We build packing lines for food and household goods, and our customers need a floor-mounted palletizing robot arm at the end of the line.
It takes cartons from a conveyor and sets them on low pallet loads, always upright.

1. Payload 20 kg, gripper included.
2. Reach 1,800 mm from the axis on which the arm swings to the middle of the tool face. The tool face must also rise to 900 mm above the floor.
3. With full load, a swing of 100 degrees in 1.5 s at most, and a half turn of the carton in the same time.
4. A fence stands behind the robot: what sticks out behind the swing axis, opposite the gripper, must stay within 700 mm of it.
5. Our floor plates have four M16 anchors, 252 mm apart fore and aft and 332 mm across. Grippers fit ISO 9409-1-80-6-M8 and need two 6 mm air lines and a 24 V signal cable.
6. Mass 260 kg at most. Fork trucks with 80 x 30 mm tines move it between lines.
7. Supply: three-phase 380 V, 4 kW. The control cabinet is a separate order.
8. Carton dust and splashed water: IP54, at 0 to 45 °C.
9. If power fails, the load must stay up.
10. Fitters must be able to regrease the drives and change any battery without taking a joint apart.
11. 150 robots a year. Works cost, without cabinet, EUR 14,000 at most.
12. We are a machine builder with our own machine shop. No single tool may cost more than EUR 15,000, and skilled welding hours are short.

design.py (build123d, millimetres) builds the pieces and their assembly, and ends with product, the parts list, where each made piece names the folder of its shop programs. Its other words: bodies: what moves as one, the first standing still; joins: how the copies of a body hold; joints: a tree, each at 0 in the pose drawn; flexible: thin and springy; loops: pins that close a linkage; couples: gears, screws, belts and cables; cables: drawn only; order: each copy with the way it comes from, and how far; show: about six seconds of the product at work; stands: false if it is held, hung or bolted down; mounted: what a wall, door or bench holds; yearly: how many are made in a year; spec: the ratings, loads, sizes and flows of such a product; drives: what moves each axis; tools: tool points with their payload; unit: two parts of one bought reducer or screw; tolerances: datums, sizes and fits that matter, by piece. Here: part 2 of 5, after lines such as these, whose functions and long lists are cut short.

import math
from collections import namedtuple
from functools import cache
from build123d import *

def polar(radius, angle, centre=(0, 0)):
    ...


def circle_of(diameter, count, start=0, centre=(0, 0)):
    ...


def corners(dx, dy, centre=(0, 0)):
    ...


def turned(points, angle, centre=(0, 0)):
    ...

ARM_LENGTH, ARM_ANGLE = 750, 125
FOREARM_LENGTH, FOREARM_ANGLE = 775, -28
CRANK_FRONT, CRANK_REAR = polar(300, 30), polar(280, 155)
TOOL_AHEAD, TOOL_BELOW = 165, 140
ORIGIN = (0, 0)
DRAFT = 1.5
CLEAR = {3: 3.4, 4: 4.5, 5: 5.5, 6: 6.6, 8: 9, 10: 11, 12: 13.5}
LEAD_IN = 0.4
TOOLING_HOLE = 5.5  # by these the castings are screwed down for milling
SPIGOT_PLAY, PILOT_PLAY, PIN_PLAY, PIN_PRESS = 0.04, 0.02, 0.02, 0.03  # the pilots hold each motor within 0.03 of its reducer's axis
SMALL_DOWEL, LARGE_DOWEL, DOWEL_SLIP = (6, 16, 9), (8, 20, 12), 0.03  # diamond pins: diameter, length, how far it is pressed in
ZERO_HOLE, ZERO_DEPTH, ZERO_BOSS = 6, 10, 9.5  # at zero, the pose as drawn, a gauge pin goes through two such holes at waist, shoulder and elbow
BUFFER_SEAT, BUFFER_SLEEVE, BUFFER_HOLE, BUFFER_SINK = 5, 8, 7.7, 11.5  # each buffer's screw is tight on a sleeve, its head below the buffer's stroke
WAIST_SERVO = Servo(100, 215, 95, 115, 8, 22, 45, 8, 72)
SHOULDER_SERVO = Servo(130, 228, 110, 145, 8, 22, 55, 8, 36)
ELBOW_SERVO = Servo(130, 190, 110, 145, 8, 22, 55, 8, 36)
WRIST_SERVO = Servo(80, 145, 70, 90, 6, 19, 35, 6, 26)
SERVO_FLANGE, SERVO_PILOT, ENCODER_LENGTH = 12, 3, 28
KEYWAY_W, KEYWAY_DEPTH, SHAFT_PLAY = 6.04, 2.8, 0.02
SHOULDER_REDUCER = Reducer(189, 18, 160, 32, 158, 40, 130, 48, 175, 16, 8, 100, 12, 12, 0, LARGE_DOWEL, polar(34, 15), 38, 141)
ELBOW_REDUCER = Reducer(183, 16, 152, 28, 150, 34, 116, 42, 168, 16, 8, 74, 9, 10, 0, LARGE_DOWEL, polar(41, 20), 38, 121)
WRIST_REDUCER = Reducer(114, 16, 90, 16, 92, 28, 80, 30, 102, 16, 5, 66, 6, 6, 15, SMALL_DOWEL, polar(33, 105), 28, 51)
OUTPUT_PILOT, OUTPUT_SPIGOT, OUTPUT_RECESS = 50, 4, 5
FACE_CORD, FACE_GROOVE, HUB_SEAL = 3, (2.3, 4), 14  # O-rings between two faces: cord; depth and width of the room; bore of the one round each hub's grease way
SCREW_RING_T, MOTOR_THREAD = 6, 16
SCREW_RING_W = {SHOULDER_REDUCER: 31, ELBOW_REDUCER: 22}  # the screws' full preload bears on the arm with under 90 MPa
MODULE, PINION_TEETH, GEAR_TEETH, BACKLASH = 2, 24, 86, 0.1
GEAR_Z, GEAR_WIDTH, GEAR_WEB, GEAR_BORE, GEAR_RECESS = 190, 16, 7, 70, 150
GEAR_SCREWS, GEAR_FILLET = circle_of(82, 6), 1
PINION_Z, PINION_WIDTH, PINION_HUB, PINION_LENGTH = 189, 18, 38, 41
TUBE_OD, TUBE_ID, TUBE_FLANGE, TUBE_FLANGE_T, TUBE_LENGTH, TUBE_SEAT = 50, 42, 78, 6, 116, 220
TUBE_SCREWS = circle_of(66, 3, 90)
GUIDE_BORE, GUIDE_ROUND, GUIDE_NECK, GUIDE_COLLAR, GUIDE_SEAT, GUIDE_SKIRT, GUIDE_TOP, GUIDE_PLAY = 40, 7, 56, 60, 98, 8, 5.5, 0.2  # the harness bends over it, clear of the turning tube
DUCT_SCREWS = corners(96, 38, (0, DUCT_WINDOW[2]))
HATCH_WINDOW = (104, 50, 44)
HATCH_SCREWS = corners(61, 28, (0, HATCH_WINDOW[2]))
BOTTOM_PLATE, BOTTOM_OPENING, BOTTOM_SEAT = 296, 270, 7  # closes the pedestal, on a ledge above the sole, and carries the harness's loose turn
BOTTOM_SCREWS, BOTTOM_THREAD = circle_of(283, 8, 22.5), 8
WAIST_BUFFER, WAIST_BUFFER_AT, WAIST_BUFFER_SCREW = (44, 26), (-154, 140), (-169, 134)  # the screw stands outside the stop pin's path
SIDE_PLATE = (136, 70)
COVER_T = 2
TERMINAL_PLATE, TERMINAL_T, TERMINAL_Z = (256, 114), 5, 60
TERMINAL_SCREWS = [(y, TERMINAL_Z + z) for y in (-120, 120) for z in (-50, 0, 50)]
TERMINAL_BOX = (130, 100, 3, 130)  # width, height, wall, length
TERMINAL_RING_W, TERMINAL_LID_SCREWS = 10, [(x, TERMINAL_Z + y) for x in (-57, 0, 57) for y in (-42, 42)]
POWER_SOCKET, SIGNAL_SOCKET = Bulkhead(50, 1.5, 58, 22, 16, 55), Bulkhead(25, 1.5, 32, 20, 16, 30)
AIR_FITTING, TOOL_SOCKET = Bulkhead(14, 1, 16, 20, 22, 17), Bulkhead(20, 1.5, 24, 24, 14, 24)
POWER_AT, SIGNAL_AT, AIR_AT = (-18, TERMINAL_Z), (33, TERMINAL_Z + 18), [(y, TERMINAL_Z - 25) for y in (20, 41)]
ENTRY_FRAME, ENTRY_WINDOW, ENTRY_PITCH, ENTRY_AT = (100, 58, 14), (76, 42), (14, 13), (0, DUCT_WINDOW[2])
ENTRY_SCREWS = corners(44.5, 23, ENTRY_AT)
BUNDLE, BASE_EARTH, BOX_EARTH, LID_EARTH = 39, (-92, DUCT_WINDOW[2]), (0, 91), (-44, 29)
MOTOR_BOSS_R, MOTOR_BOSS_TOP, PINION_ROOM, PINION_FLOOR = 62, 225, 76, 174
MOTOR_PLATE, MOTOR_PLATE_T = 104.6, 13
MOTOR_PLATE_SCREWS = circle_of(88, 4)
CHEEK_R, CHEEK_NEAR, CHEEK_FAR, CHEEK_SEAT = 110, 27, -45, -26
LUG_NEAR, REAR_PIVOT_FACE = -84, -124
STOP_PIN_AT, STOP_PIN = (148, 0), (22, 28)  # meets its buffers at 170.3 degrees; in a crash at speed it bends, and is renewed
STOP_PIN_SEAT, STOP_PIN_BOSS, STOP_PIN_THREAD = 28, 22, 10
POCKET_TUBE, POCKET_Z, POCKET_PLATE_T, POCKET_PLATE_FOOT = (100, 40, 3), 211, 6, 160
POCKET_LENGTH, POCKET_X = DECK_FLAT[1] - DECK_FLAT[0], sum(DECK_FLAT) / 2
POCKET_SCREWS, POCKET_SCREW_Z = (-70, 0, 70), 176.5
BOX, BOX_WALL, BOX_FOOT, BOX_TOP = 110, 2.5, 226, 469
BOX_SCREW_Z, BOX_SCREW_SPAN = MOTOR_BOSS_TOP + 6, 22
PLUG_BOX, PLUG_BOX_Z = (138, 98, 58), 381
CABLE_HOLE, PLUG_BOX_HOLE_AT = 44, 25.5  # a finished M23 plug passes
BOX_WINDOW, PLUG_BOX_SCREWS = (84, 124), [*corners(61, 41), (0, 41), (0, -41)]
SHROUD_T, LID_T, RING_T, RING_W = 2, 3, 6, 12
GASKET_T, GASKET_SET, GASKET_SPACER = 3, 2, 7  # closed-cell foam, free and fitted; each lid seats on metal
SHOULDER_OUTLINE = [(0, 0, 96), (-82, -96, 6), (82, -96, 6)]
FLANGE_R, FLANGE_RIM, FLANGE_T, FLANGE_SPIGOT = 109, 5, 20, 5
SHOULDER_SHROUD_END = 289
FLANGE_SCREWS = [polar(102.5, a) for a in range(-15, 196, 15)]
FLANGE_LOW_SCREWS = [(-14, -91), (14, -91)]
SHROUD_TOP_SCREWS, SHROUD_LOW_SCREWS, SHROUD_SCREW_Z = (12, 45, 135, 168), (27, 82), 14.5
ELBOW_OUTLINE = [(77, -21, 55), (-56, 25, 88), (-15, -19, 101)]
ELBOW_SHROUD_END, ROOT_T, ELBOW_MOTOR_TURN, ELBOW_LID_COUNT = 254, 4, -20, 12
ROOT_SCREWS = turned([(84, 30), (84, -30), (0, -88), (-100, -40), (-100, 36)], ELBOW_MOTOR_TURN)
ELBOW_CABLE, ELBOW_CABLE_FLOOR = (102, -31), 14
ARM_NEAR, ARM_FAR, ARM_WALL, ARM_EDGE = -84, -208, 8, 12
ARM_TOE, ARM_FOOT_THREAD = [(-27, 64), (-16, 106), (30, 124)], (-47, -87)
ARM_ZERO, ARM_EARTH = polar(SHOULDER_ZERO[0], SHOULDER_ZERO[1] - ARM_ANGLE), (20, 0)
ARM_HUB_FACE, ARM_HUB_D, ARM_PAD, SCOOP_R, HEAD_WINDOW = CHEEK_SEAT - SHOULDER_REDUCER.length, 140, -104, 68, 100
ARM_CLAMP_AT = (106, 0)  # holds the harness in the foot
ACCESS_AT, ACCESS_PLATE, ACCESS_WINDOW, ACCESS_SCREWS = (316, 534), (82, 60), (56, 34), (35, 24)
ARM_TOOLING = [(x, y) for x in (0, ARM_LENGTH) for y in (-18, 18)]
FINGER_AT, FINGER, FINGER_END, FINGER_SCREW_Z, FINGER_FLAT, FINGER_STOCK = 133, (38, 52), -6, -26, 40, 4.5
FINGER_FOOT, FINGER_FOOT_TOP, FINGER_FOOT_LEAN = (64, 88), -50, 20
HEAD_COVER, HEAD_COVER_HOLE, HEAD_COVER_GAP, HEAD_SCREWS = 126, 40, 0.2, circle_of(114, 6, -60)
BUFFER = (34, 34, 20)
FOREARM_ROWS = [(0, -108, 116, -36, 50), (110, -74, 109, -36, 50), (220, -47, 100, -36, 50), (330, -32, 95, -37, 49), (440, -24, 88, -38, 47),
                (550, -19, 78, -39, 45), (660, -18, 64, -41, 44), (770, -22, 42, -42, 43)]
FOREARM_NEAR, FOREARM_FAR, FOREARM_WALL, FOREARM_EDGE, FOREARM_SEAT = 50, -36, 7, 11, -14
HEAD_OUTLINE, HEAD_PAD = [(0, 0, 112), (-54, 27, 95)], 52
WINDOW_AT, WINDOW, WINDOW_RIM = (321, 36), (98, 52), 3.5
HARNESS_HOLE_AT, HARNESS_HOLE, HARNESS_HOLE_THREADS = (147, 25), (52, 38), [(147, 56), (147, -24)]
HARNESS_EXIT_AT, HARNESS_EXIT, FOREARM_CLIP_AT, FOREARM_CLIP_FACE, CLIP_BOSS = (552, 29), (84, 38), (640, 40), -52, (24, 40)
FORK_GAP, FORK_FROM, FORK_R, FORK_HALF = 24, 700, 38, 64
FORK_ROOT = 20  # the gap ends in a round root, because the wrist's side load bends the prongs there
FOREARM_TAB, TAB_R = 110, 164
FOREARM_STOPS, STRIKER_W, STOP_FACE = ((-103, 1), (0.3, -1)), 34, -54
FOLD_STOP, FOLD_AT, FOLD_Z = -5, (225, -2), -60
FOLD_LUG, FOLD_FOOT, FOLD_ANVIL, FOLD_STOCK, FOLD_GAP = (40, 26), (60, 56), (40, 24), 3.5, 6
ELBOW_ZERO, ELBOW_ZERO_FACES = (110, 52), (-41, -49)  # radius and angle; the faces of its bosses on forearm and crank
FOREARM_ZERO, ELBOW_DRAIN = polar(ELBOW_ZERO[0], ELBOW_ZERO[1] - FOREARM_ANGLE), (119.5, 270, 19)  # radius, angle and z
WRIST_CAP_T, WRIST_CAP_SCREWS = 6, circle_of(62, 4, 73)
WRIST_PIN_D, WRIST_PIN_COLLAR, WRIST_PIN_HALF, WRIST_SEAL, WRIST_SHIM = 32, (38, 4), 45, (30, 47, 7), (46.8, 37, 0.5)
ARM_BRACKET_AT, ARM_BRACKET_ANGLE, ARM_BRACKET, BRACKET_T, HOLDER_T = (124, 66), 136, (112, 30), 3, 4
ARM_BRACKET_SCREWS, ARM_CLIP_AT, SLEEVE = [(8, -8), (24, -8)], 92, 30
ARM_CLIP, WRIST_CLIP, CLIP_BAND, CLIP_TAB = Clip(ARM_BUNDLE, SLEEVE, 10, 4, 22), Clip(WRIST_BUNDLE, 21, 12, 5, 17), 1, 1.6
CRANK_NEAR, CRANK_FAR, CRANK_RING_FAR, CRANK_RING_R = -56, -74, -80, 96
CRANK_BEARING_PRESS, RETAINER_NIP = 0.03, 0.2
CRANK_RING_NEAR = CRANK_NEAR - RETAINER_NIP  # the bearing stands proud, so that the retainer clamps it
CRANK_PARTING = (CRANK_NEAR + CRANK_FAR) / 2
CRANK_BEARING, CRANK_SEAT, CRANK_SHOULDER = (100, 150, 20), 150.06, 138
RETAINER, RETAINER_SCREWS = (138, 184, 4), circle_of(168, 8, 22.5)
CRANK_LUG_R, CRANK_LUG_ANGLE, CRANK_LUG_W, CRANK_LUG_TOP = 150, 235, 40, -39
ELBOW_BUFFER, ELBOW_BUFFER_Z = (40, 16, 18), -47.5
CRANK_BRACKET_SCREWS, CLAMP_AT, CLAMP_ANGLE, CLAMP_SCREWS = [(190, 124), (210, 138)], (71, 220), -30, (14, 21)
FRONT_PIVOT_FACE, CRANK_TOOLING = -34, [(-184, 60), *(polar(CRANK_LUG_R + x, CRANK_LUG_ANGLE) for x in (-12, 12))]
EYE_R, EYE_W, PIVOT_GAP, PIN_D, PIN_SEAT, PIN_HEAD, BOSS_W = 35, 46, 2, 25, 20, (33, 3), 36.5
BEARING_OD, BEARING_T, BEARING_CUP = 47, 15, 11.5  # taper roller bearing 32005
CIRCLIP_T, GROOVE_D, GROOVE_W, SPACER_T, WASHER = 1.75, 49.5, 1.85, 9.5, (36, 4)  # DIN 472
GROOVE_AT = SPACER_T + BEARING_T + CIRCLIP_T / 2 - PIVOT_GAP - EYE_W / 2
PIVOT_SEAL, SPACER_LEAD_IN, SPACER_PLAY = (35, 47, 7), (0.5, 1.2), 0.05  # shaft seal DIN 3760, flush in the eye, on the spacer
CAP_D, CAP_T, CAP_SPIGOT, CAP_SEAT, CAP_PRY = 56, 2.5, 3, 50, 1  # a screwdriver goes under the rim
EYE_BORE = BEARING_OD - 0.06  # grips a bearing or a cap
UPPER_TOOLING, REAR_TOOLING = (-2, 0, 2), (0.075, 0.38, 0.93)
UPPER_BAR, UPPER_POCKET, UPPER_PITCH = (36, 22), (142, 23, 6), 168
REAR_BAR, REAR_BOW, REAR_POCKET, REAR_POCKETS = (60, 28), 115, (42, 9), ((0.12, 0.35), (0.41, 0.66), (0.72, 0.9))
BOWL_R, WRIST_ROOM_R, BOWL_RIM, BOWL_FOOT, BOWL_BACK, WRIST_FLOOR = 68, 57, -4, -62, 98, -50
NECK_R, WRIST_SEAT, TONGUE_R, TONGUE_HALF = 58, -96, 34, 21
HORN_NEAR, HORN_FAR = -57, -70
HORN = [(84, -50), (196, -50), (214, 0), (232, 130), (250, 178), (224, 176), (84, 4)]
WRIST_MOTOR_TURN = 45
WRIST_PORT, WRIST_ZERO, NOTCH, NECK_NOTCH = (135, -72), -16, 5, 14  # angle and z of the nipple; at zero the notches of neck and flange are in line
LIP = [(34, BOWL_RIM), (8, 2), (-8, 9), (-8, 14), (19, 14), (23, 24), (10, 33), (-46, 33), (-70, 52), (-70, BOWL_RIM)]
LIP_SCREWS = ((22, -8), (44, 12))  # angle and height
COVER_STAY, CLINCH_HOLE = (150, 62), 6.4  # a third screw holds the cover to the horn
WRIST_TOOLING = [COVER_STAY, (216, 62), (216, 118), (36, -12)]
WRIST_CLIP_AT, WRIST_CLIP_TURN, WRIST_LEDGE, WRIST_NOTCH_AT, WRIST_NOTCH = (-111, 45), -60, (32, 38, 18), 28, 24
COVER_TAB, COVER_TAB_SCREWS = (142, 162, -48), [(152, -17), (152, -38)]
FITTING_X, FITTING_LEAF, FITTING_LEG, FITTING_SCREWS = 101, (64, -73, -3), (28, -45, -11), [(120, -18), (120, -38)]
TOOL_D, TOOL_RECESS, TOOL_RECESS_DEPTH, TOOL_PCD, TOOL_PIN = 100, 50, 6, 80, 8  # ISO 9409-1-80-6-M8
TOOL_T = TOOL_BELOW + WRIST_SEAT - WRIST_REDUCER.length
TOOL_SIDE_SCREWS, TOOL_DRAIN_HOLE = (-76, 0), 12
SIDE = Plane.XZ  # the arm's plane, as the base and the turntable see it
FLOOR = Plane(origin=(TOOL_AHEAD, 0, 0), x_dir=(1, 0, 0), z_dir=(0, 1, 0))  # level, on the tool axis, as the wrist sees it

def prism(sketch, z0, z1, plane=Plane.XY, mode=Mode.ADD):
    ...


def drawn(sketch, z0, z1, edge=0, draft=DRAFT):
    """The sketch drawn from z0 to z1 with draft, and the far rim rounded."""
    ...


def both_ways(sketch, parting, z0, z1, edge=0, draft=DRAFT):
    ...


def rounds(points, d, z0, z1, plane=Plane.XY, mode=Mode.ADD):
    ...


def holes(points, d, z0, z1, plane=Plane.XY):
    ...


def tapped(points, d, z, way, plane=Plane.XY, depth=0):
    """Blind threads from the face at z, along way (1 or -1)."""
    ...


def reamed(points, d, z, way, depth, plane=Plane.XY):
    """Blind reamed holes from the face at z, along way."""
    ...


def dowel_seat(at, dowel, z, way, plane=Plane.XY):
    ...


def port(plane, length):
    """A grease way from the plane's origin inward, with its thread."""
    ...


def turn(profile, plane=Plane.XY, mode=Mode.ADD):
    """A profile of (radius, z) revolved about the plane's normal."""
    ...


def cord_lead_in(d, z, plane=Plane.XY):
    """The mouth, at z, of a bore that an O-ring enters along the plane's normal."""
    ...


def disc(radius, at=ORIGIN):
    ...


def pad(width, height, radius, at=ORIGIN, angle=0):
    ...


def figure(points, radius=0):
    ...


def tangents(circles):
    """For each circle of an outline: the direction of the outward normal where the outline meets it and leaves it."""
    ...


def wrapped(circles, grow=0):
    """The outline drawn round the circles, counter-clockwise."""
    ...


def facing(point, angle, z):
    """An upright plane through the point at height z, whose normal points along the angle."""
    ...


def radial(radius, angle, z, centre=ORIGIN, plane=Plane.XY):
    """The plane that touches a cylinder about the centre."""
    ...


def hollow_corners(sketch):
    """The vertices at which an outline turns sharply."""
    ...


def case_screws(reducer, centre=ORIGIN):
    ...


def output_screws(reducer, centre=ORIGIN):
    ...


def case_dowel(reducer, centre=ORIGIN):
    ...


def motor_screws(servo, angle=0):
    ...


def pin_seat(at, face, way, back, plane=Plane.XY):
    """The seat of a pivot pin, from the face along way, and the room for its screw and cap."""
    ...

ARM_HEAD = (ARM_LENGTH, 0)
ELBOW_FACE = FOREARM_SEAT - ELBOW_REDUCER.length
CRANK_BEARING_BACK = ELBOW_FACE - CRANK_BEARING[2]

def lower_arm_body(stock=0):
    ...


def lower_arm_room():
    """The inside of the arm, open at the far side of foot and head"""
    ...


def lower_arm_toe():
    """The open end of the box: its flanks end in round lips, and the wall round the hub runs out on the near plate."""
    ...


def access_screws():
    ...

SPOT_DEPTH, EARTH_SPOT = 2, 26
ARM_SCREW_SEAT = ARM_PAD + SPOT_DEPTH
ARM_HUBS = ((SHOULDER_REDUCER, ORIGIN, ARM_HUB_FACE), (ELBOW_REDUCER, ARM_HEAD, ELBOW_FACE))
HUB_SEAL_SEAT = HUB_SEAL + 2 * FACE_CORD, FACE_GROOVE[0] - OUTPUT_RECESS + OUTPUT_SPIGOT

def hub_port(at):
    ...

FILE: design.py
def make_lower_arm():
    with BuildPart() as arm:
        add(lower_arm_body())
        add([lower_arm_room(), lower_arm_toe()], mode=Mode.SUBTRACT)
        rounds([ORIGIN], OUTPUT_PILOT - SPIGOT_PLAY, ARM_HUB_FACE, ARM_HUB_FACE + OUTPUT_SPIGOT)
        rounds([ARM_HEAD], CRANK_BEARING[0] + CRANK_BEARING_PRESS, CRANK_BEARING_BACK, ELBOW_FACE)
        rounds([ARM_HEAD], OUTPUT_PILOT - SPIGOT_PLAY, ELBOW_FACE, ELBOW_FACE + OUTPUT_SPIGOT)
        for reducer, at, face in ARM_HUBS:
            holes(output_screws(reducer, at), CLEAR[reducer.out_screw], ARM_PAD, ELBOW_FACE)
            inner, outer = (reducer.out_pcd - SCREW_RING_W[reducer]) / 2, (reducer.out_pcd + SCREW_RING_W[reducer]) / 2
            turn([(inner, ARM_PAD), (outer, ARM_PAD), (outer, ARM_SCREW_SEAT), (inner, ARM_SCREW_SEAT)], Plane.XY.shift_origin((*at, 0)), Mode.SUBTRACT)
            dowel_seat(turned([reducer.dowel_at], 0, at)[0], reducer.dowel, face, -1)
            port(hub_port(at), face + OUTPUT_SPIGOT - ARM_SCREW_SEAT)
            holes([at], HUB_SEAL_SEAT[0], face + OUTPUT_SPIGOT - HUB_SEAL_SEAT[1], face + OUTPUT_SPIGOT)
        for at in (ORIGIN, ARM_EARTH, ARM_HEAD):
            holes([at], EARTH_SPOT, ARM_PAD, ARM_SCREW_SEAT)
        tapped([ARM_EARTH], 5, ARM_SCREW_SEAT, 1)
        tapped([ARM_FOOT_THREAD], 5, ARM_NEAR, -1)
        reamed([ARM_ZERO], ZERO_HOLE, FINGER_FOOT_TOP, -1, ZERO_DEPTH)
        holes(ARM_TOOLING, TOOLING_HOLE, ARM_PAD, 0)
        holes(corners(*CLAMP_SCREWS, ARM_CLAMP_AT), CLEAR[4], ARM_FAR, ARM_FAR + ARM_WALL)
        holes(access_screws(), 4, ARM_NEAR - ARM_WALL, ARM_NEAR)
        holes(turned(HEAD_SCREWS, 0, ARM_HEAD), 4, ARM_FAR, ARM_FAR + ARM_WALL)
        with Locations(*[(FINGER_AT, way * (FINGER[1] / 2 + 5), FINGER_END) for way in (1, -1)]):
            Box(2 * FINGER[0], 10, 2 * FINGER_FLAT, mode=Mode.SUBTRACT)
        holes([(FINGER_AT, FINGER_SCREW_Z)], 6, -FINGER[1], FINGER[1], SIDE)
    return arm.part


# ---- forearm

def forearm_section(x, y0, y1, z0, z1, wall=0):
    y0, y1, z0, z1 = y0 + 1.04 * wall, y1 - wall, z0 + wall, z1 - wall
    lean = math.tan(math.radians(DRAFT))
    with BuildSketch(Plane.YZ.offset(x)) as section:
        Polygon((y0, 0), (y0 - lean * z0, z0), (y1 + lean * z0, z0), (y1, 0), (y1 - lean * z1, z1), (y0 + lean * z1, z1), align=None)
        fillet([v for v in section.vertices() if abs(v.Y) > 1], FOREARM_EDGE - wall)
    return section.sketch


FORK = (FOREARM_LENGTH, 0)


def on_striker(stop, along=0):
    """A point on the middle line of a striker, whose face lies flat on its buffer."""
    angle, side = stop
    return turned([(CRANK_LUG_R + along, side * (CRANK_LUG_W / 2 + ELBOW_BUFFER[2] + STRIKER_W / 2))], CRANK_LUG_ANGLE - angle)[0]


FOREARM_TOOLING = [polar(TAB_R - 22, FOREARM_TAB), on_striker(FOREARM_STOPS[1]), (FOREARM_LENGTH - 54, 16)]


@cache
def forearm_body(stock=0):
    with BuildPart() as forearm:
        loft([forearm_section(*row) for row in FOREARM_ROWS])
        add(both_ways(wrapped(HEAD_OUTLINE), 0, FOREARM_FAR - 1, FOREARM_NEAR - 4, 6))
        add(drawn(wrapped(ELBOW_OUTLINE, 1), 0, HEAD_PAD + stock, draft=1))
        add(both_ways(disc(FORK_R + 1, FORK), 0, -FORK_HALF - stock, FORK_HALF + stock, draft=1))
        add([drawn(pad(ELBOW_BUFFER[0], STRIKER_W + 0.8, 4, on_striker(stop), CRANK_LUG_ANGLE - stop[0]), FOREARM_FAR + 3, STOP_FACE, 1) for stop in FOREARM_STOPS])
        add(both_ways(pad(ELBOW_BUFFER[0] + 54, STRIKER_W + 3, 5, on_striker(FOREARM_STOPS[1], -25), CRANK_LUG_ANGLE - FOREARM_STOPS[1][0]), 0, FOREARM_FAR + 2, 6))
        add(both_ways(disc(ZERO_BOSS, FOREARM_ZERO), 0, ELBOW_ZERO_FACES[0], 3))
        add(both_ways(pad(70, 30, 6, polar(TAB_R - 35, FOREARM_TAB), FOREARM_TAB), 0, -26, 5, 3))
        add(drawn(arm_bracket_seat(), FOREARM_NEAR - 4, HEAD_PAD + stock))
        # on the far side: the lug of the fold stop on its sloped foot, and the boss of the harness clip
        x, y = FOLD_AT
        add(drawn(pad(FOLD_LUG[0], FOLD_LUG[1] + FOLD_STOCK, 4, (x, y + (FOLD_LUG[1] - FOLD_STOCK) / 2)), FOREARM_FAR + 3, FOLD_Z - BUFFER[1] / 2))
        add(drawn(pad(*FOLD_FOOT, 14, (x, y + FOLD_FOOT[1] / 2)), FOREARM_FAR + 3, FOLD_Z, draft=FINGER_FOOT_LEAN))
        add(drawn(pad(*CLIP_BOSS, 8, (FOREARM_CLIP_AT[0], FOREARM_CLIP_AT[1] - WRIST_CLIP.reach / 2)), FOREARM_FAR - 1, FOREARM_CLIP_FACE, 1))
    return forearm.part


def arm_bracket_seat():
    return pad(40, 20, 8, turned([(16, -8)], ARM_BRACKET_ANGLE, ARM_BRACKET_AT)[0], ARM_BRACKET_ANGLE)


@cache
def forearm_room():
    """The inside, the windows and the gap of the fork."""
    with BuildPart() as room:
        loft([forearm_section(*row, FOREARM_WALL) for row in FOREARM_ROWS])
        holes([ORIGIN], ELBOW_REDUCER.od + 26, -100, 100)
        with Locations((20, 0, 0)):
            Box(120, 300, 200, mode=Mode.SUBTRACT)
        holes([FORK], 2 * FORK_R + 16, -100, 100)
        holes(turned(ARM_BRACKET_SCREWS, ARM_BRACKET_ANGLE, ARM_BRACKET_AT), 26, 30, 100)
        add(both_ways(pad(*WINDOW, WINDOW[1] / 2, WINDOW_AT), 0, FOREARM_FAR - 16, FOREARM_NEAR + 16))
        rim = pad(*(size + 2 * WINDOW_RIM - 2 for size in WINDOW), WINDOW[1], WINDOW_AT)
        for face, way in ((FOREARM_NEAR - 2, 1), (FOREARM_FAR, -1)):
            add([drawn(rim, face, face - way * (WINDOW_RIM + 1), draft=45), drawn(rim, face, face + way * 18)])
        add(drawn(pad(*HARNESS_HOLE, HARNESS_HOLE[1] / 2, HARNESS_HOLE_AT, 120), FOREARM_NEAR - 12, FOREARM_NEAR + 16))
        add(drawn(pad(*HARNESS_EXIT, HARNESS_EXIT[1] / 2, HARNESS_EXIT_AT), FOREARM_FAR + 9, FOREARM_FAR - 20))
        add(both_ways(pad(140, 150, FORK_ROOT + 4, (FORK_FROM + 70, 12)), 0, -FORK_GAP, FORK_GAP, FORK_ROOT))
        with BuildSketch(mode=Mode.PRIVATE) as crescent:  # lightens the back of the head
            add(disc(HEAD_OUTLINE[1][2] - 11, HEAD_OUTLINE[1][:2]))
            Circle(ELBOW_REDUCER.od / 2 + 10, mode=Mode.SUBTRACT)
            fillet(hollow_corners(crescent.sketch_local), 8)
        add(both_ways(crescent.sketch, 0, FOREARM_FAR - 25, HEAD_PAD - 17))
    return room.part


ELBOW_ROOM_END = HEAD_PAD - 28
HEAD_PORT, HEAD_PORT_LENGTH = radial(*ELBOW_DRAIN), ELBOW_DRAIN[0] - ELBOW_REDUCER.pilot / 2 + 2


def make_forearm():
    with BuildPart() as forearm:
        add(forearm_body())
        add(forearm_room(), mode=Mode.SUBTRACT)
        # elbow reducer and motor
        holes([ORIGIN], ELBOW_REDUCER.od + 2, FOREARM_FAR - 1, FOREARM_SEAT)
        holes([ORIGIN], ELBOW_REDUCER.pilot + PILOT_PLAY, FOREARM_SEAT, ELBOW_ROOM_END)
        cord_lead_in(ELBOW_REDUCER.pilot + PILOT_PLAY, FOREARM_SEAT)
        holes([ORIGIN], ELBOW_SERVO.pilot + PILOT_PLAY, ELBOW_ROOM_END, HEAD_PAD)
        tapped(case_screws(ELBOW_REDUCER), 8, FOREARM_SEAT, 1)
        tapped(motor_screws(ELBOW_SERVO, ELBOW_MOTOR_TURN), 8, HEAD_PAD, -1, depth=MOTOR_THREAD)
        tapped(ROOT_SCREWS, 5, HEAD_PAD, -1)
        dowel_seat(case_dowel(ELBOW_REDUCER), SMALL_DOWEL, FOREARM_SEAT, 1)
        port(HEAD_PORT, HEAD_PORT_LENGTH)
        reamed([FOREARM_ZERO], ZERO_HOLE, ELBOW_ZERO_FACES[0], 1, ZERO_DEPTH)
        holes(HARNESS_HOLE_THREADS, 4, FOREARM_NEAR - FOREARM_WALL - 1, FOREARM_NEAR + 1)
        holes([ELBOW_CABLE], CABLE_HOLE, ELBOW_CABLE_FLOOR, HEAD_PAD)
        tapped(turned(ARM_BRACKET_SCREWS, ARM_BRACKET_ANGLE, ARM_BRACKET_AT), 5, HEAD_PAD, -1)
        holes(FOREARM_TOOLING, TOOLING_HOLE, -FORK_HALF, FORK_HALF)
        with Locations((*FOLD_AT, FOREARM_FAR - FOLD_GAP)):
            Box(2 * FOLD_LUG[0], 10, 2 * BUFFER[1], align=(Align.CENTER, Align.MAX, Align.MAX), mode=Mode.SUBTRACT)
        tapped([(FOLD_AT[0], FOLD_Z)], 6, -FOLD_AT[1], -1, SIDE)
        tapped([FOREARM_CLIP_AT], 5, FOREARM_CLIP_FACE, 1)
        # wrist pivot: the outer rings are a push fit, so that the caps can set them
        holes([FORK], BEARING_OD, -FORK_HALF, FORK_HALF)
        for way in (1, -1):
            tapped(turned(WRIST_CAP_SCREWS, 0, FORK), 4, way * FORK_HALF, -way)
    return forearm.part


# ---- bell crank and links

CRANK_BOSS_BACK = CRANK_FAR - 0.5


def crank_outline():
    with BuildSketch() as outline:
        with BuildLine():
            top = ThreePointArc(polar(EYE_R - 6, 112, CRANK_FRONT), (0, 114), polar(EYE_R - 6, 76, CRANK_REAR))
            Polyline(top @ 1, polar(EYE_R - 6, 225, CRANK_REAR), (-128, -30), (-156, -106), (-132, -146), (-66, -162), (16, -156), (120, -4), polar(EYE_R - 6, -56, CRANK_FRONT), top @ 0)
        make_face()
        fillet(outline.vertices(), 14)
    return outline.sketch


@cache
def bell_crank_body(stock=0):
    with BuildPart() as crank:
        add(both_ways(crank_outline(), CRANK_PARTING, CRANK_FAR, CRANK_NEAR - 1, 3))
        add(both_ways(disc(CRANK_RING_R), CRANK_PARTING, CRANK_RING_FAR, CRANK_RING_NEAR + stock))
        add(both_ways(disc(EYE_R + 0.5, CRANK_FRONT), CRANK_PARTING, CRANK_BOSS_BACK - stock, FRONT_PIVOT_FACE + stock))
        add(both_ways(disc(EYE_R + 1, CRANK_REAR), CRANK_PARTING, REAR_PIVOT_FACE - stock, CRANK_NEAR + stock))
        add(drawn(pad(ELBOW_BUFFER[0] + 1, CRANK_LUG_W + 6, 3, polar(CRANK_LUG_R, CRANK_LUG_ANGLE), CRANK_LUG_ANGLE), CRANK_NEAR - 1, CRANK_LUG_TOP))  # carries a buffer on each flank
        add(drawn(disc(ZERO_BOSS - 0.5, polar(*ELBOW_ZERO)), CRANK_PARTING, ELBOW_ZERO_FACES[1], 1.5))
        for recess in ([(108, 34), (176, 92), (160, 120), (66, 100)], [(-112, 14), (-72, 96), (-206, 116), (-212, 94)]):
            add(drawn(figure(recess, 8), CRANK_FAR - 1, CRANK_FAR + 7, 3, 5), mode=Mode.SUBTRACT)
    return crank.part


CRANK_LUG = Plane.XY.rotated((0, 0, CRANK_LUG_ANGLE)).shift_origin((*polar(CRANK_LUG_R, CRANK_LUG_ANGLE), 0))


def make_bell_crank():
    with BuildPart() as crank:
        add(bell_crank_body())
        holes([ORIGIN], CRANK_SEAT, CRANK_NEAR - CRANK_BEARING[2], CRANK_NEAR)
        holes([ORIGIN], CRANK_SHOULDER, CRANK_RING_FAR, CRANK_NEAR)
        tapped(RETAINER_SCREWS, 5, CRANK_RING_NEAR, -1)
        for way in (1, -1):
            prism(pad(2 * ELBOW_BUFFER[0], 10, 1, (0, way * (CRANK_LUG_W / 2 + 5))), CRANK_NEAR, CRANK_LUG_TOP, CRANK_LUG, Mode.SUBTRACT)
        holes([(0, ELBOW_BUFFER_Z)], 6, -CRANK_LUG_W / 2, CRANK_LUG_W / 2, Plane(CRANK_LUG.location * SIDE.location))
        holes([polar(*ELBOW_ZERO)], ZERO_HOLE, CRANK_FAR, ELBOW_ZERO_FACES[1])
        holes(CRANK_TOOLING, TOOLING_HOLE, CRANK_FAR, CRANK_LUG_TOP)
        holes(CRANK_BRACKET_SCREWS, 5, CRANK_FAR, CRANK_NEAR)
        pin_seat(CRANK_FRONT, FRONT_PIVOT_FACE, -1, CRANK_FAR - 1)
        pin_seat(CRANK_REAR, REAR_PIVOT_FACE, 1, CRANK_NEAR)
    return crank.part


def link_body(bar, thickness, pockets, pocket_depth, bosses, length, stock):
    with BuildPart() as link:
        add(both_ways(bar, 0, -thickness / 2, thickness / 2, 2.5, 3))
        add([both_ways(disc(EYE_R + 0.3, (x, 0)), 0, -EYE_W / 2 - stock, EYE_W / 2 + stock, draft=1) for x in (0, length)])
        for way in (1, -1):
            add([drawn(pocket, way * thickness / 2, way * (thickness / 2 - pocket_depth), 3, 6) for pocket in pockets], mode=Mode.SUBTRACT)
            add([drawn(boss, way * thickness / 2, way * (thickness / 2 + 1), draft=20) for boss in bosses])
    return link.part


def bearing_eyes(length):
    eyes = [ORIGIN, (length, 0)]
    holes(eyes, EYE_BORE, -EYE_W / 2, EYE_W / 2)
    holes(eyes, GROOVE_D, GROOVE_AT - GROOVE_W / 2, GROOVE_AT + GROOVE_W / 2)


@cache
def upper_link_body(stock=0):
    middle = FOREARM_LENGTH / 2
    pockets = [pad(*UPPER_POCKET[:2], 8, (middle + (k - 1.5) * UPPER_PITCH, 0)) for k in range(4)]
    bosses = [disc(9, (middle + k * UPPER_PITCH, 0)) for k in (-2, -1, 0, 1, 2)]
    half = UPPER_BAR[0] / 2
    side = [(0, half + 10), (60, half), (FOREARM_LENGTH - 60, half), (FOREARM_LENGTH, half + 10)]
    return link_body(figure([*side, *((x, -y) for x, y in side[::-1])], 6), UPPER_BAR[1], pockets, UPPER_POCKET[2], bosses, FOREARM_LENGTH, stock)


def upper_link_tooling():
    return [(FOREARM_LENGTH / 2 + k * UPPER_PITCH, 0) for k in UPPER_TOOLING]


def make_upper_link():
    with BuildPart() as link:
        add(upper_link_body())
        bearing_eyes(FOREARM_LENGTH)
        holes(upper_link_tooling(), TOOLING_HOLE, -EYE_W, EYE_W)
    return link.part


BOW_R = (ARM_LENGTH ** 2 / 4 + REAR_BOW ** 2) / (2 * REAR_BOW)


def on_bow(share, out=0):
    """A point at a share of the rear link's arc. The link is drawn from its far side, so it bows toward -y."""
    half = math.degrees(math.asin(ARM_LENGTH / 2 / BOW_R))
    return polar(BOW_R + out, 270 - half + 2 * half * share, (ARM_LENGTH / 2, BOW_R - REAR_BOW))


def bow_strip(start, end, width, radius=0):
    with BuildSketch() as strip:
        with BuildLine():
            arcs = [ThreePointArc(*(on_bow(s, way * width / 2) for s in (start, (start + end) / 2, end))) for way in (1, -1)]
            Line(arcs[0] @ 0, arcs[1] @ 0)
            Line(arcs[0] @ 1, arcs[1] @ 1)
        make_face()
        if radius:
            fillet(strip.vertices(), radius)
    return strip.sketch


@cache
def rear_link_body(stock=0):
    pockets = [bow_strip(*span, REAR_POCKET[0], 12) for span in REAR_POCKETS]
    bosses = [disc(15, on_bow((a[1] + b[0]) / 2)) for a, b in zip(REAR_POCKETS, REAR_POCKETS[1:])]
    return link_body(bow_strip(0, 1, REAR_BAR[0], 6), REAR_BAR[1], pockets, REAR_POCKET[1], bosses, ARM_LENGTH, stock)


def make_rear_link():
    with BuildPart() as link:
        add(rear_link_body())
        bearing_eyes(ARM_LENGTH)
        holes([on_bow(share) for share in REAR_TOOLING], TOOLING_HOLE, -EYE_W, EYE_W)
    return link.part


# ---- wrist housing

@cache
def wrist_bowl(stock=0):
    with BuildPart() as bowl:
        side = [(44, -34), (BOWL_BACK, BOWL_FOOT + 4), (TOOL_AHEAD, BOWL_FOOT + 4), (TOOL_AHEAD, BOWL_RIM), (44, BOWL_RIM)]
        add(both_ways(figure(side, 3), 0, -BOWL_R - 2, BOWL_R + 2, draft=1))
        back = [(40 - TOOL_AHEAD, TONGUE_HALF - 4), (BOWL_BACK - TOOL_AHEAD, BOWL_R), (5, BOWL_R)]
        prism(figure([*back, *((x, -y) for x, y in back[::-1])]), BOWL_FOOT - 10, 10, FLOOR, Mode.INTERSECT)
        turn([(0, WRIST_SEAT - 2 * stock), (NECK_R, WRIST_SEAT - stock), (NECK_R, BOWL_FOOT - 1), (BOWL_R - 3, BOWL_FOOT), (BOWL_R - 0.2, BOWL_FOOT + 3), (BOWL_R - 0.2, BOWL_RIM), (0, BOWL_RIM)], FLOOR)
        add(both_ways(wrapped([(0, 0, TONGUE_R), (70, -22, 17)]), 0, -TONGUE_HALF + 2, TONGUE_HALF - 2, 3))
        add(both_ways(disc(TONGUE_R - 8), 0, -TONGUE_HALF, TONGUE_HALF + stock))
        prism(pad(*WRIST_LEDGE[:2], 8, turned([(7, 11)], WRIST_CLIP_TURN, WRIST_CLIP_AT)[0], WRIST_CLIP_TURN), BOWL_RIM - WRIST_LEDGE[2], BOWL_RIM, FLOOR)
    return bowl.part


@cache
def wrist_horn(stock=0):
    """The horn that the upper link holds level, and the lip that rises to it round the front of the bowl."""
    with BuildPart() as horn:
        turn([(BOWL_R - 6, BOWL_RIM), (BOWL_R - 0.2, BOWL_RIM), (BOWL_R - 0.2, 60), (BOWL_R - 6, 60)], FLOOR)
        with BuildSketch(Plane.ZY.offset(-TOOL_AHEAD - 30)) as slope:
            Polygon(*LIP, align=None)
        extrude(amount=-60, mode=Mode.INTERSECT)
        prism(figure(HORN, 8), HORN_FAR, HORN_NEAR)
        rounds([CRANK_FRONT], 2 * EYE_R, FRONT_PIVOT_FACE - BOSS_W - stock, FRONT_PIVOT_FACE + stock)
    return horn.part


@cache
def wrist_room(stock=0):
    """The room of the motor"""
    with BuildPart() as room:
        rounds([ORIGIN], 2 * WRIST_ROOM_R, WRIST_FLOOR + stock, BOWL_RIM, FLOOR)
    return room.part


WRIST_ROOM_END = WRIST_SEAT + WRIST_REDUCER.pilot_length + 2
NECK_PORT, NECK_PORT_LENGTH = radial(NECK_R, *WRIST_PORT, plane=FLOOR), NECK_R - WRIST_SERVO.pilot / 2 + 2
LIP_PLANES, LIP_THREAD = [radial(BOWL_R - 0.2, *where, plane=FLOOR) for where in LIP_SCREWS], 12

def make_wrist_housing():
    with BuildPart() as wrist:
        add([wrist_bowl(), wrist_horn()])
        add(wrist_room(), mode=Mode.SUBTRACT)
        holes([ORIGIN], WRIST_REDUCER.pilot + PILOT_PLAY, WRIST_SEAT, WRIST_ROOM_END, FLOOR)
        cord_lead_in(WRIST_REDUCER.pilot + PILOT_PLAY, WRIST_SEAT, FLOOR)
        holes([ORIGIN], WRIST_SERVO.pilot + PILOT_PLAY, WRIST_ROOM_END, WRIST_FLOOR, FLOOR)
        tapped(case_screws(WRIST_REDUCER), 5, WRIST_SEAT, 1, FLOOR)
        tapped(motor_screws(WRIST_SERVO, WRIST_MOTOR_TURN), 6, WRIST_FLOOR, -1, FLOOR)
        dowel_seat(case_dowel(WRIST_REDUCER), SMALL_DOWEL, WRIST_SEAT, 1, FLOOR)
        port(NECK_PORT, NECK_PORT_LENGTH)
        holes([polar(NECK_R, WRIST_ZERO)], NOTCH, WRIST_SEAT, WRIST_SEAT + NECK_NOTCH, FLOOR)
        for plane in LIP_PLANES:
            holes([ORIGIN], 4, 1, -LIP_THREAD, plane)
        holes([ORIGIN], WRIST_PIN_D, -TONGUE_HALF, TONGUE_HALF)
        holes([ORIGIN], 6, 0, TONGUE_R + 1, SIDE)
        pin_seat(CRANK_FRONT, FRONT_PIVOT_FACE, -1, HORN_FAR - 1)
        holes(WRIST_TOOLING, TOOLING_HOLE, HORN_FAR, BOWL_R)
        holes(COVER_TAB_SCREWS, 5, BOWL_R - 20, BOWL_R)
        tapped(FITTING_SCREWS, 5, BOWL_R, -1)
        tapped([WRIST_CLIP_AT], 5, BOWL_RIM, -1, FLOOR)
    return wrist.part


# ---- turned and milled pieces

PIN_COLLAR = SPACER_T + 2 * BEARING_T + CIRCLIP_T


def make_pivot_pin():
    """Carries two taper roller bearings."""
    head = PIN_COLLAR
    with BuildPart() as pin:
        turn([(0, 1 - PIN_SEAT), (PIN_D / 2 - LEAD_IN, 1 - PIN_SEAT), (PIN_D / 2, 1 - PIN_SEAT + LEAD_IN), (PIN_D / 2, head), (PIN_HEAD[0] / 2, head), (PIN_HEAD[0] / 2, head + PIN_HEAD[1]), (0, head + PIN_HEAD[1])])
        tapped([ORIGIN], 8, 1 - PIN_SEAT, 1)
    return pin.part


def ring(outer, inner, thickness):
    with BuildPart() as part:
        rounds([ORIGIN], outer, 0, thickness)
        holes([ORIGIN], inner, 0, thickness)
    return part.part


def make_pivot_spacer():
    """The hardened and ground track of the pivot's seal."""
    r, bore, (rise, length) = PIVOT_SEAL[0] / 2, (PIN_D + SPACER_PLAY) / 2, SPACER_LEAD_IN
    with BuildPart() as spacer:
        turn([(bore, 0), (r, 0), (r, SPACER_T - length), (r - rise, SPACER_T), (bore, SPACER_T)])
    return spacer.part


def make_end_washer():
    """Hardened and tempered, as it bridges a bore under the full preload of its screw."""
    return ring(WASHER[0], CLEAR[8], WASHER[1])


def make_pivot_cap():
    r = BEARING_OD / 2
    with BuildPart() as cap:
        turn([(0, -CAP_SPIGOT), (r - LEAD_IN, -CAP_SPIGOT), (r, LEAD_IN - CAP_SPIGOT), (r, 0), (CAP_SEAT / 2, 0), (CAP_SEAT / 2, CAP_PRY), (CAP_D / 2, CAP_PRY), (CAP_D / 2, CAP_T - 0.4), (CAP_D / 2 - 0.4, CAP_T), (0, CAP_T)])
    return cap.part


WRIST_PIN_END, WRIST_PIN_FLAT, WRIST_CAP_SINK = WRIST_PIN_HALF + BEARING_T, 12, 2.5
WRIST_CAP_REACH = FORK_HALF - WRIST_PIN_END - WRIST_SHIM[2]


def make_wrist_pin():
    """Pressed into the tongue up to its collar, and secured by a set screw on its flat."""
    journal, seat, track, collar = (PIN_D + PIN_PRESS) / 2, (WRIST_PIN_D + PIN_PRESS) / 2, WRIST_SEAL[0] / 2, WRIST_PIN_COLLAR[0] / 2
    end = [(0, WRIST_PIN_END), (PIN_D / 2 - LEAD_IN, WRIST_PIN_END), (journal, WRIST_PIN_END - LEAD_IN), (journal, WRIST_PIN_HALF), (track - 0.5, WRIST_PIN_HALF), (track, WRIST_PIN_HALF - 1.5)]
    top = TONGUE_HALF + WRIST_PIN_COLLAR[1]
    middle = [(track, top), (collar, top), (collar, TONGUE_HALF), (seat, TONGUE_HALF), (seat, -TONGUE_HALF), (track, -TONGUE_HALF - 3)]
    with BuildPart() as pin:
        turn([*end, *middle, *((r, -z) for r, z in end[::-1])])
        with Locations((0, -WRIST_PIN_D / 2, 0)):
            Box(WRIST_PIN_D, 2, WRIST_PIN_FLAT, mode=Mode.SUBTRACT)
        tapped([ORIGIN], 8, WRIST_PIN_END, -1)
    return pin.part


def make_wrist_cap():
    """Its spigot sets the outer ring of the wrist bearing, over a shim chosen to suit."""
    r, reach = (BEARING_OD - SPIGOT_PLAY) / 2, WRIST_CAP_REACH
    with BuildPart() as cap:
        turn([(0, -1), (r - 4, -1), (r - 4, -reach), (r - LEAD_IN, -reach), (r, LEAD_IN - reach), (r, 0), (FORK_R - 0.5, 0), (FORK_R - 0.5, WRIST_CAP_T - 1), (FORK_R - 1.5, WRIST_CAP_T), (0, WRIST_CAP_T)])
        holes(WRIST_CAP_SCREWS, CLEAR[4], 0, WRIST_CAP_T)
        holes(WRIST_CAP_SCREWS, 8, WRIST_CAP_T - WRIST_CAP_SINK, WRIST_CAP_T)
    return cap.part


def make_bearing_retainer():
    with BuildPart() as retainer:
        add(ring(RETAINER[1], RETAINER[0], RETAINER[2]))
        holes(RETAINER_SCREWS, CLEAR[5], 0, RETAINER[2])
    return retainer.part


def make_stop_pin():
    """Solid and tough, pressed to the floor of its seat; a thread in its tip draws it out."""
    r, length = (STOP_PIN[0] + PIN_PRESS) / 2, STOP_PIN[1]
    with BuildPart() as pin:
        turn([(0, -STOP_PIN_SEAT), (r - 1, -STOP_PIN_SEAT), (r, 1 - STOP_PIN_SEAT), (r, length - 1), (r - 1, length), (0, length)])
        tapped([ORIGIN], 8, length, -1, depth=STOP_PIN_THREAD)
    return pin.part


def make_harness_guide():
    """Lies on a step in the base, under the cable tube"""
    bore, neck, collar = GUIDE_BORE / 2, (GUIDE_NECK - GUIDE_PLAY) / 2, (GUIDE_COLLAR - GUIDE_PLAY) / 2
    with BuildPart() as guide:
        turn([(bore, -GUIDE_SKIRT), (neck, -GUIDE_SKIRT), (neck, 0), (collar, 0), (collar, GUIDE_TOP), (bore + 1, GUIDE_TOP), (bore, GUIDE_TOP - 1)])
        fillet(rim_at(guide, GUIDE_BORE, -GUIDE_SKIRT), GUIDE_ROUND)
    return guide.part


def screw_ring(reducer):
    """Spreads the load of a reducer's output screws on the aluminium of the arm"""
    width = SCREW_RING_W[reducer] - 0.6
    return flat(framed(disc((reducer.out_pcd + width) / 2), disc((reducer.out_pcd - width) / 2)), SCREW_RING_T, (output_screws(reducer), CLEAR[reducer.out_screw]))


def make_shoulder_screw_ring():
    return screw_ring(SHOULDER_REDUCER)


def make_elbow_screw_ring():
    return screw_ring(ELBOW_REDUCER)


TUBE_COLLAR = 12


def make_cable_tube():
    """Leads the harness through the waist reducer and keeps the grease from it"""
    r, top = TUBE_OD / 2, TUBE_FLANGE_T + TUBE_COLLAR
    with BuildPart() as tube:
        turn([(TUBE_ID / 2, 1.5 - TUBE_LENGTH), (TUBE_ID / 2 + 1.5, -TUBE_LENGTH), (r - 1, -TUBE_LENGTH), (r, 2 - TUBE_LENGTH), (r, 0), (TUBE_FLANGE / 2, 0), (TUBE_FLANGE / 2, TUBE_FLANGE_T), (r, TUBE_FLANGE_T), (r, top), (TUBE_ID / 2 + 1.5, top), (TUBE_ID / 2, top - 1.5)])
        holes(TUBE_SCREWS, CLEAR[5], 0, TUBE_FLANGE_T)
    return tube.part


def gear_outline(teeth):
    """Involute teeth, 20 degrees, the first on +x."""
    pitch, pressure = MODULE * teeth / 2, math.radians(20)
    base, tip, root = pitch * math.cos(pressure), pitch + MODULE, pitch - 1.25 * MODULE
    involute = lambda r: math.tan(math.acos(base / r)) - math.acos(base / r)
    half = lambda r: math.degrees((math.pi * MODULE / 2 - BACKLASH) / (2 * pitch) + involute(pitch) - involute(max(r, base)))
    radii = [max(root, base) + (tip - max(root, base)) * k / 4 for k in range(5)]
    edges = []
    for k in range(teeth):
        a, b = 360 * k / teeth, 360 * (k + 1) / teeth
        rising, falling = [polar(r, a - half(r)) for r in radii], [polar(r, a + half(r)) for r in radii[::-1]]
        edges += [Edge.make_spline([Vector(p) for p in flank]) for flank in (rising, falling)] + [Edge.make_line(rising[-1], falling[0])]
        gap = [falling[-1], *([polar(root, a + half(root)), polar(root, b - half(root))] if root < base else []), polar(radii[0], b - half(radii[0]))]
        edges += [Edge.make_line(p, q) for p, q in zip(gap, gap[1:])]
    return Face(Wire(edges))


def keyway(shaft, z0, z1, mode=Mode.SUBTRACT):
    with Locations((0, 0, (z0 + z1) / 2)):
        Box(shaft / 2 + KEYWAY_DEPTH, KEYWAY_W, z1 - z0, align=(Align.MIN, Align.CENTER, Align.CENTER), mode=mode)


def rim_at(part, d, z):
    return [e for e in part.edges().filter_by(GeomType.CIRCLE) if abs(2 * e.radius - d) < 0.01 and abs(e.arc_center.Z - z) < 0.01]


def make_waist_pinion():
    with BuildPart() as pinion:
        extrude(gear_outline(PINION_TEETH), PINION_WIDTH, dir=(0, 0, 1))
        rounds([ORIGIN], PINION_HUB, PINION_WIDTH, PINION_LENGTH)
        fillet(rim_at(pinion, PINION_HUB, PINION_WIDTH), GEAR_FILLET)
        holes([ORIGIN], WAIST_SERVO.shaft + SHAFT_PLAY, 0, PINION_LENGTH)
        keyway(WAIST_SERVO.shaft, 0, PINION_LENGTH)
    return pinion.part


def make_centre_gear():
    with BuildPart() as gear:
        extrude(gear_outline(GEAR_TEETH), GEAR_WIDTH, dir=(0, 0, 1))
        holes([ORIGIN], GEAR_BORE + SPIGOT_PLAY, 0, GEAR_WIDTH)
        holes([ORIGIN], GEAR_RECESS, GEAR_WEB, GEAR_WIDTH)
        fillet(rim_at(gear, GEAR_RECESS, GEAR_WEB), GEAR_FILLET)
        holes(GEAR_SCREWS, CLEAR[6], 0, GEAR_WEB)
    return gear.part


PLATE_SPIGOT, PLATE_BORE, PLATE_SCREW_SEAT = 4, 60, 3
MOTOR_SEAL = 65  # the O-ring under the motor's pilot keeps the grease inside the ring of screws
MOTOR_SEAL_FLOOR = MOTOR_PLATE_T - SERVO_PILOT - FACE_GROOVE[0]


def box_screw_planes():
    return [facing(turned([(MOTOR_PLATE / 2, offset)], angle)[0], angle, 0) for angle in (180, 270) for offset in (-BOX_SCREW_SPAN, BOX_SCREW_SPAN)]


def make_waist_motor_plate():
    with BuildPart() as plate:
        prism(pad(MOTOR_PLATE, MOTOR_PLATE, 4), 0, MOTOR_PLATE_T)
        rounds([ORIGIN], PINION_ROOM - SPIGOT_PLAY, -PLATE_SPIGOT, 0)
        chamfer(plate.faces().sort_by(Axis.Z)[0].edges(), LEAD_IN)
        holes([ORIGIN], PLATE_BORE, -PLATE_SPIGOT, MOTOR_PLATE_T)
        holes([ORIGIN], WAIST_SERVO.pilot + SPIGOT_PLAY, MOTOR_PLATE_T - SERVO_PILOT - 0.5, MOTOR_PLATE_T)
        prism(framed(*(disc((MOTOR_SEAL + FACE_CORD + way * FACE_GROOVE[1]) / 2) for way in (1, -1))), MOTOR_SEAL_FLOOR, MOTOR_PLATE_T, mode=Mode.SUBTRACT)
        holes(MOTOR_PLATE_SCREWS[1:], CLEAR[6], 0, MOTOR_PLATE_T)
        holes(MOTOR_PLATE_SCREWS[1:], 11, PLATE_SCREW_SEAT, MOTOR_PLATE_T)
        holes(motor_screws(WAIST_SERVO), 8, 0, MOTOR_PLATE_T)
        for plane in box_screw_planes():
            tapped([(0, BOX_SCREW_Z - MOTOR_BOSS_TOP)], 4, 0, -1, plane)
    return plate.part


def shroud_screw_planes(grow):
    """Where the screws stand round the root of the shoulder shroud."""
    sides = [(a, way * along) for a, way in zip(tangents(SHOULDER_OUTLINE)[0], (-1, 1)) for along in SHROUD_LOW_SCREWS]
    return [facing(turned([(SHOULDER_OUTLINE[0][2] + grow, along)], a)[0], a, SHROUD_SCREW_Z) for a, along in (*((a, 0) for a in SHROUD_TOP_SCREWS), *sides)]


SEAT_PLAY = 0.3


def flange_rim():
    with BuildSketch() as rim:
        add([disc(FLANGE_R), wrapped(SHOULDER_OUTLINE)])
        fillet(hollow_corners(rim.sketch_local), 12)
    return rim.sketch


def make_shoulder_motor_flange():
    """Carries the shoulder motor, and is the seat of its shroud."""
    with BuildPart() as flange:
        prism(flange_rim(), 0, FLANGE_RIM)
        prism(wrapped(SHOULDER_OUTLINE, -SHROUD_T - SEAT_PLAY), FLANGE_RIM, FLANGE_T)
        rounds([ORIGIN], SHOULDER_REDUCER.pilot, -FLANGE_SPIGOT, 0)
        holes([ORIGIN], SHOULDER_SERVO.pilot + PILOT_PLAY, -FLANGE_SPIGOT, FLANGE_T)
        holes(FLANGE_SCREWS + FLANGE_LOW_SCREWS, CLEAR[5], 0, FLANGE_T)
        holes(FLANGE_LOW_SCREWS, 10, FLANGE_RIM, FLANGE_T)
        tapped(motor_screws(SHOULDER_SERVO), 8, FLANGE_T, -1, depth=MOTOR_THREAD)
        for plane in shroud_screw_planes(-SHROUD_T - SEAT_PLAY):
            tapped([ORIGIN], 4, 0, -1, plane)
    return flange.part


TOOL_HOLES, TOOL_PIN_AT, TOOL_SCREW_SEAT = circle_of(TOOL_PCD, 6, 30), polar(TOOL_PCD / 2, 180), 7


def tool_side_planes():
    return [facing(polar(TOOL_D / 2, a), a, -TOOL_T / 2) for a in TOOL_SIDE_SCREWS]


def make_tool_flange():
    """The tool's face, at z = -TOOL_T, is that of ISO 9409-1-80-6-M8."""
    r, s = TOOL_D / 2, (OUTPUT_PILOT - SPIGOT_PLAY) / 2
    with BuildPart() as flange:
        turn([(0, OUTPUT_SPIGOT), (s - LEAD_IN, OUTPUT_SPIGOT), (s, OUTPUT_SPIGOT - LEAD_IN), (s, 0), (r - 0.5, 0), (r, -0.5), (r, 0.5 - TOOL_T), (r - 0.5, -TOOL_T),
              (TOOL_RECESS / 2 + LEAD_IN, -TOOL_T), (TOOL_RECESS / 2, LEAD_IN - TOOL_T), (TOOL_RECESS / 2, TOOL_RECESS_DEPTH - TOOL_T), (0, TOOL_RECESS_DEPTH - TOOL_T)])
        holes(TOOL_HOLES, 8, -TOOL_T, 0)
        holes([TOOL_PIN_AT], TOOL_PIN, -TOOL_T, 0)
        holes(output_screws(WRIST_REDUCER), CLEAR[6], -TOOL_T, 0)
        dowel_seat(WRIST_REDUCER.dowel_at, WRIST_REDUCER.dowel, 0, -1)
        holes([ORIGIN], TOOL_DRAIN_HOLE, -TOOL_T, OUTPUT_SPIGOT)
        holes([polar(r, WRIST_ZERO)], NOTCH, -TOOL_T, 0)
        holes(output_screws(WRIST_REDUCER), 10.5, -TOOL_T, -TOOL_SCREW_SEAT)
        for plane in tool_side_planes():
            tapped([ORIGIN], 4, 0, -1, plane)
    return flange.part


def buffer_block(length, width, thickness):
    with BuildPart() as buffer:
        prism(pad(length, width, 3), 0, thickness)
        holes([ORIGIN], BUFFER_HOLE, 0, thickness)
        holes([ORIGIN], BUFFER_SINK, BUFFER_SEAT, thickness)
    return buffer.part


def make_buffer():
    return buffer_block(*BUFFER)


def make_elbow_buffer():
    return buffer_block(*ELBOW_BUFFER)


def make_waist_buffer():
    return flat(pad(*WAIST_BUFFER, 3, WAIST_BUFFER_AT), BUFFER_SEAT, ([WAIST_BUFFER_SCREW], BUFFER_HOLE))


# ---- plates, shrouds and brackets

def flat(sketch, thickness, *drillings):
    """A plate with holes, each drilling a list of places and a diameter."""
    with BuildPart() as plate:
        prism(sketch, 0, thickness)
        for places, d in drillings:
            holes(places, d, 0, thickness)
    return plate.part


def framed(outer, inner):
    with BuildSketch() as frame:
        add(outer)
        add(inner, mode=Mode.SUBTRACT)
    return frame.sketch


def make_side_plate():
    return flat(pad(*SIDE_PLATE, 4, (0, HATCH_WINDOW[2])), COVER_T, (HATCH_SCREWS, CLEAR[4]))


def make_side_plate_gasket():
    frame = framed(pad(*SIDE_PLATE, 4, (0, HATCH_WINDOW[2])), pad(*HATCH_WINDOW[:2], 4, (0, HATCH_WINDOW[2])))
    return flat(frame, GASKET_T, (HATCH_SCREWS, GASKET_SPACER))


def make_bottom_plate():
    return flat(disc(BOTTOM_PLATE / 2), COVER_T, (BOTTOM_SCREWS, CLEAR[4]))


def make_bottom_plate_gasket():
    return flat(framed(disc(BOTTOM_PLATE / 2), disc(BOTTOM_OPENING / 2)), GASKET_T, (BOTTOM_SCREWS, GASKET_SPACER))


def make_access_plate():
    return flat(pad(*ACCESS_PLATE, 4), COVER_T, (corners(*ACCESS_SCREWS), CLEAR[4]))


def make_head_cover():
    """One of two halves, which close round the harness"""
    with BuildPart() as cover:
        add(flat(disc(HEAD_COVER / 2), COVER_T, (HEAD_SCREWS, CLEAR[4]), ([ORIGIN], HEAD_COVER_HOLE)))
        split(bisect_by=Plane.YZ.offset(HEAD_COVER_GAP), keep=Keep.TOP)
    return cover.part


def terminal_frame(window):
    return framed(pad(*TERMINAL_PLATE, 5, (0, TERMINAL_Z)), window)


def make_duct_plate():
    with BuildSketch() as window:  # for the entry frame, and a notch for the base's earth terminal
        add([pad(112, 80, 6, (0, TERMINAL_Z - 1)), pad(60, 16, 6, (BASE_EARTH[0] + 22, BASE_EARTH[1]))])
    return flat(terminal_frame(window.sketch), TERMINAL_T, (TERMINAL_SCREWS, 5), (DUCT_SCREWS, CLEAR[6]))


def make_terminal_flange():
    return flat(terminal_frame(pad(*ENTRY_WINDOW, 4, ENTRY_AT)), TERMINAL_T, (TERMINAL_SCREWS, CLEAR[5]), ([*DUCT_SCREWS, BASE_EARTH], 12), ([*ENTRY_SCREWS, BOX_EARTH], 5))


def tube(width, height, wall, length):
    with BuildPart() as part:
        prism(framed(pad(width, height, 2 * wall), pad(width - 2 * wall, height - 2 * wall, wall)), 0, length)
    return part.part


def make_terminal_box():
    return tube(*TERMINAL_BOX)


def box_frame(size, wall, width, screws, play, thickness, hole, at=ORIGIN):
    """Lies inside the mouth of a box, under its lid."""
    outer, inner = (pad(size[0] - 2 * inset, size[1] - 2 * inset, radius, at) for inset, radius in ((wall + play, wall), (wall + width, 4)))
    return flat(framed(outer, inner), thickness, (screws, hole))


def make_terminal_box_ring():
    return box_frame(TERMINAL_BOX, TERMINAL_BOX[2], TERMINAL_RING_W, TERMINAL_LID_SCREWS, 0.1, RING_T, 4, (0, TERMINAL_Z))


def make_terminal_box_gasket():
    return box_frame(TERMINAL_BOX, TERMINAL_BOX[2], TERMINAL_RING_W, TERMINAL_LID_SCREWS, 0.3, GASKET_T, CLEAR[4], (0, TERMINAL_Z))


def make_connector_plate():
    """The lid of the terminal box."""
    outline = pad(*TERMINAL_BOX[:2], 2 * TERMINAL_BOX[2], (0, TERMINAL_Z))
    return flat(outline, BRACKET_T, ([POWER_AT], POWER_SOCKET.thread + 0.5), ([SIGNAL_AT], SIGNAL_SOCKET.thread + 0.5), (AIR_AT, AIR_FITTING.thread + 0.5), (TERMINAL_LID_SCREWS, CLEAR[4]), ([LID_EARTH], CLINCH_HOLE))


def make_fork_pocket():
    return tube(*POCKET_TUBE, POCKET_LENGTH)


def make_pocket_end_plate():
    """Stops the tine short of the shoulder motor's leads"""
    return flat(pad(*POCKET_TUBE[:2], 2 * POCKET_TUBE[2]), POCKET_PLATE_T)


def make_pocket_plate():
    top = POCKET_Z + POCKET_TUBE[1] / 2
    outline = pad(POCKET_LENGTH, top - POCKET_PLATE_FOOT, 3, (0, (top + POCKET_PLATE_FOOT) / 2))
    return flat(outline, POCKET_PLATE_T, ([(x, POCKET_SCREW_Z) for x in POCKET_SCREWS], CLEAR[10]))


def make_waist_motor_box():
    with BuildPart() as box:
        add(tube(BOX, BOX, BOX_WALL, BOX_TOP - BOX_FOOT))
        for plane in box_screw_planes():
            holes([(0, BOX_SCREW_Z - BOX_FOOT)], CLEAR[4], -1, 5, plane)
        prism(pad(*BOX_WINDOW, 8, (0, PLUG_BOX_Z - BOX_FOOT)), -BOX, 0, Plane.YZ, Mode.SUBTRACT)
    return box.part


def make_waist_box_lid():
    return flat(pad(BOX, BOX, 2 * BOX_WALL), COVER_T)


def make_plug_box():
    """Under its lid the plugs of the waist motor are reached."""
    with BuildPart() as box:
        add(tube(*PLUG_BOX[:2], SHROUD_T, PLUG_BOX[2]))
        holes([(0, PLUG_BOX_HOLE_AT)], CABLE_HOLE, -PLUG_BOX[0], 0, Plane.YZ)
    return box.part


def make_plug_box_ring():
    return box_frame(PLUG_BOX, SHROUD_T, RING_W, PLUG_BOX_SCREWS, 0.1, RING_T, 4)


def make_plug_box_gasket():
    return box_frame(PLUG_BOX, SHROUD_T, RING_W, PLUG_BOX_SCREWS, 0.3, GASKET_T, CLEAR[4])


def make_plug_box_lid():
    return flat(pad(*PLUG_BOX[:2], 2 * SHROUD_T), COVER_T, (PLUG_BOX_SCREWS, CLEAR[4]))


def wrapper(circles, z0, z1, thickness=SHROUD_T):
    prism(framed(wrapped(circles), wrapped(circles, -thickness)), z0, z1)


SHOULDER_SHROUD_TOP = SHOULDER_SHROUD_END - CHEEK_NEAR
ELBOW_SHROUD_TOP = ELBOW_SHROUD_END - HEAD_PAD
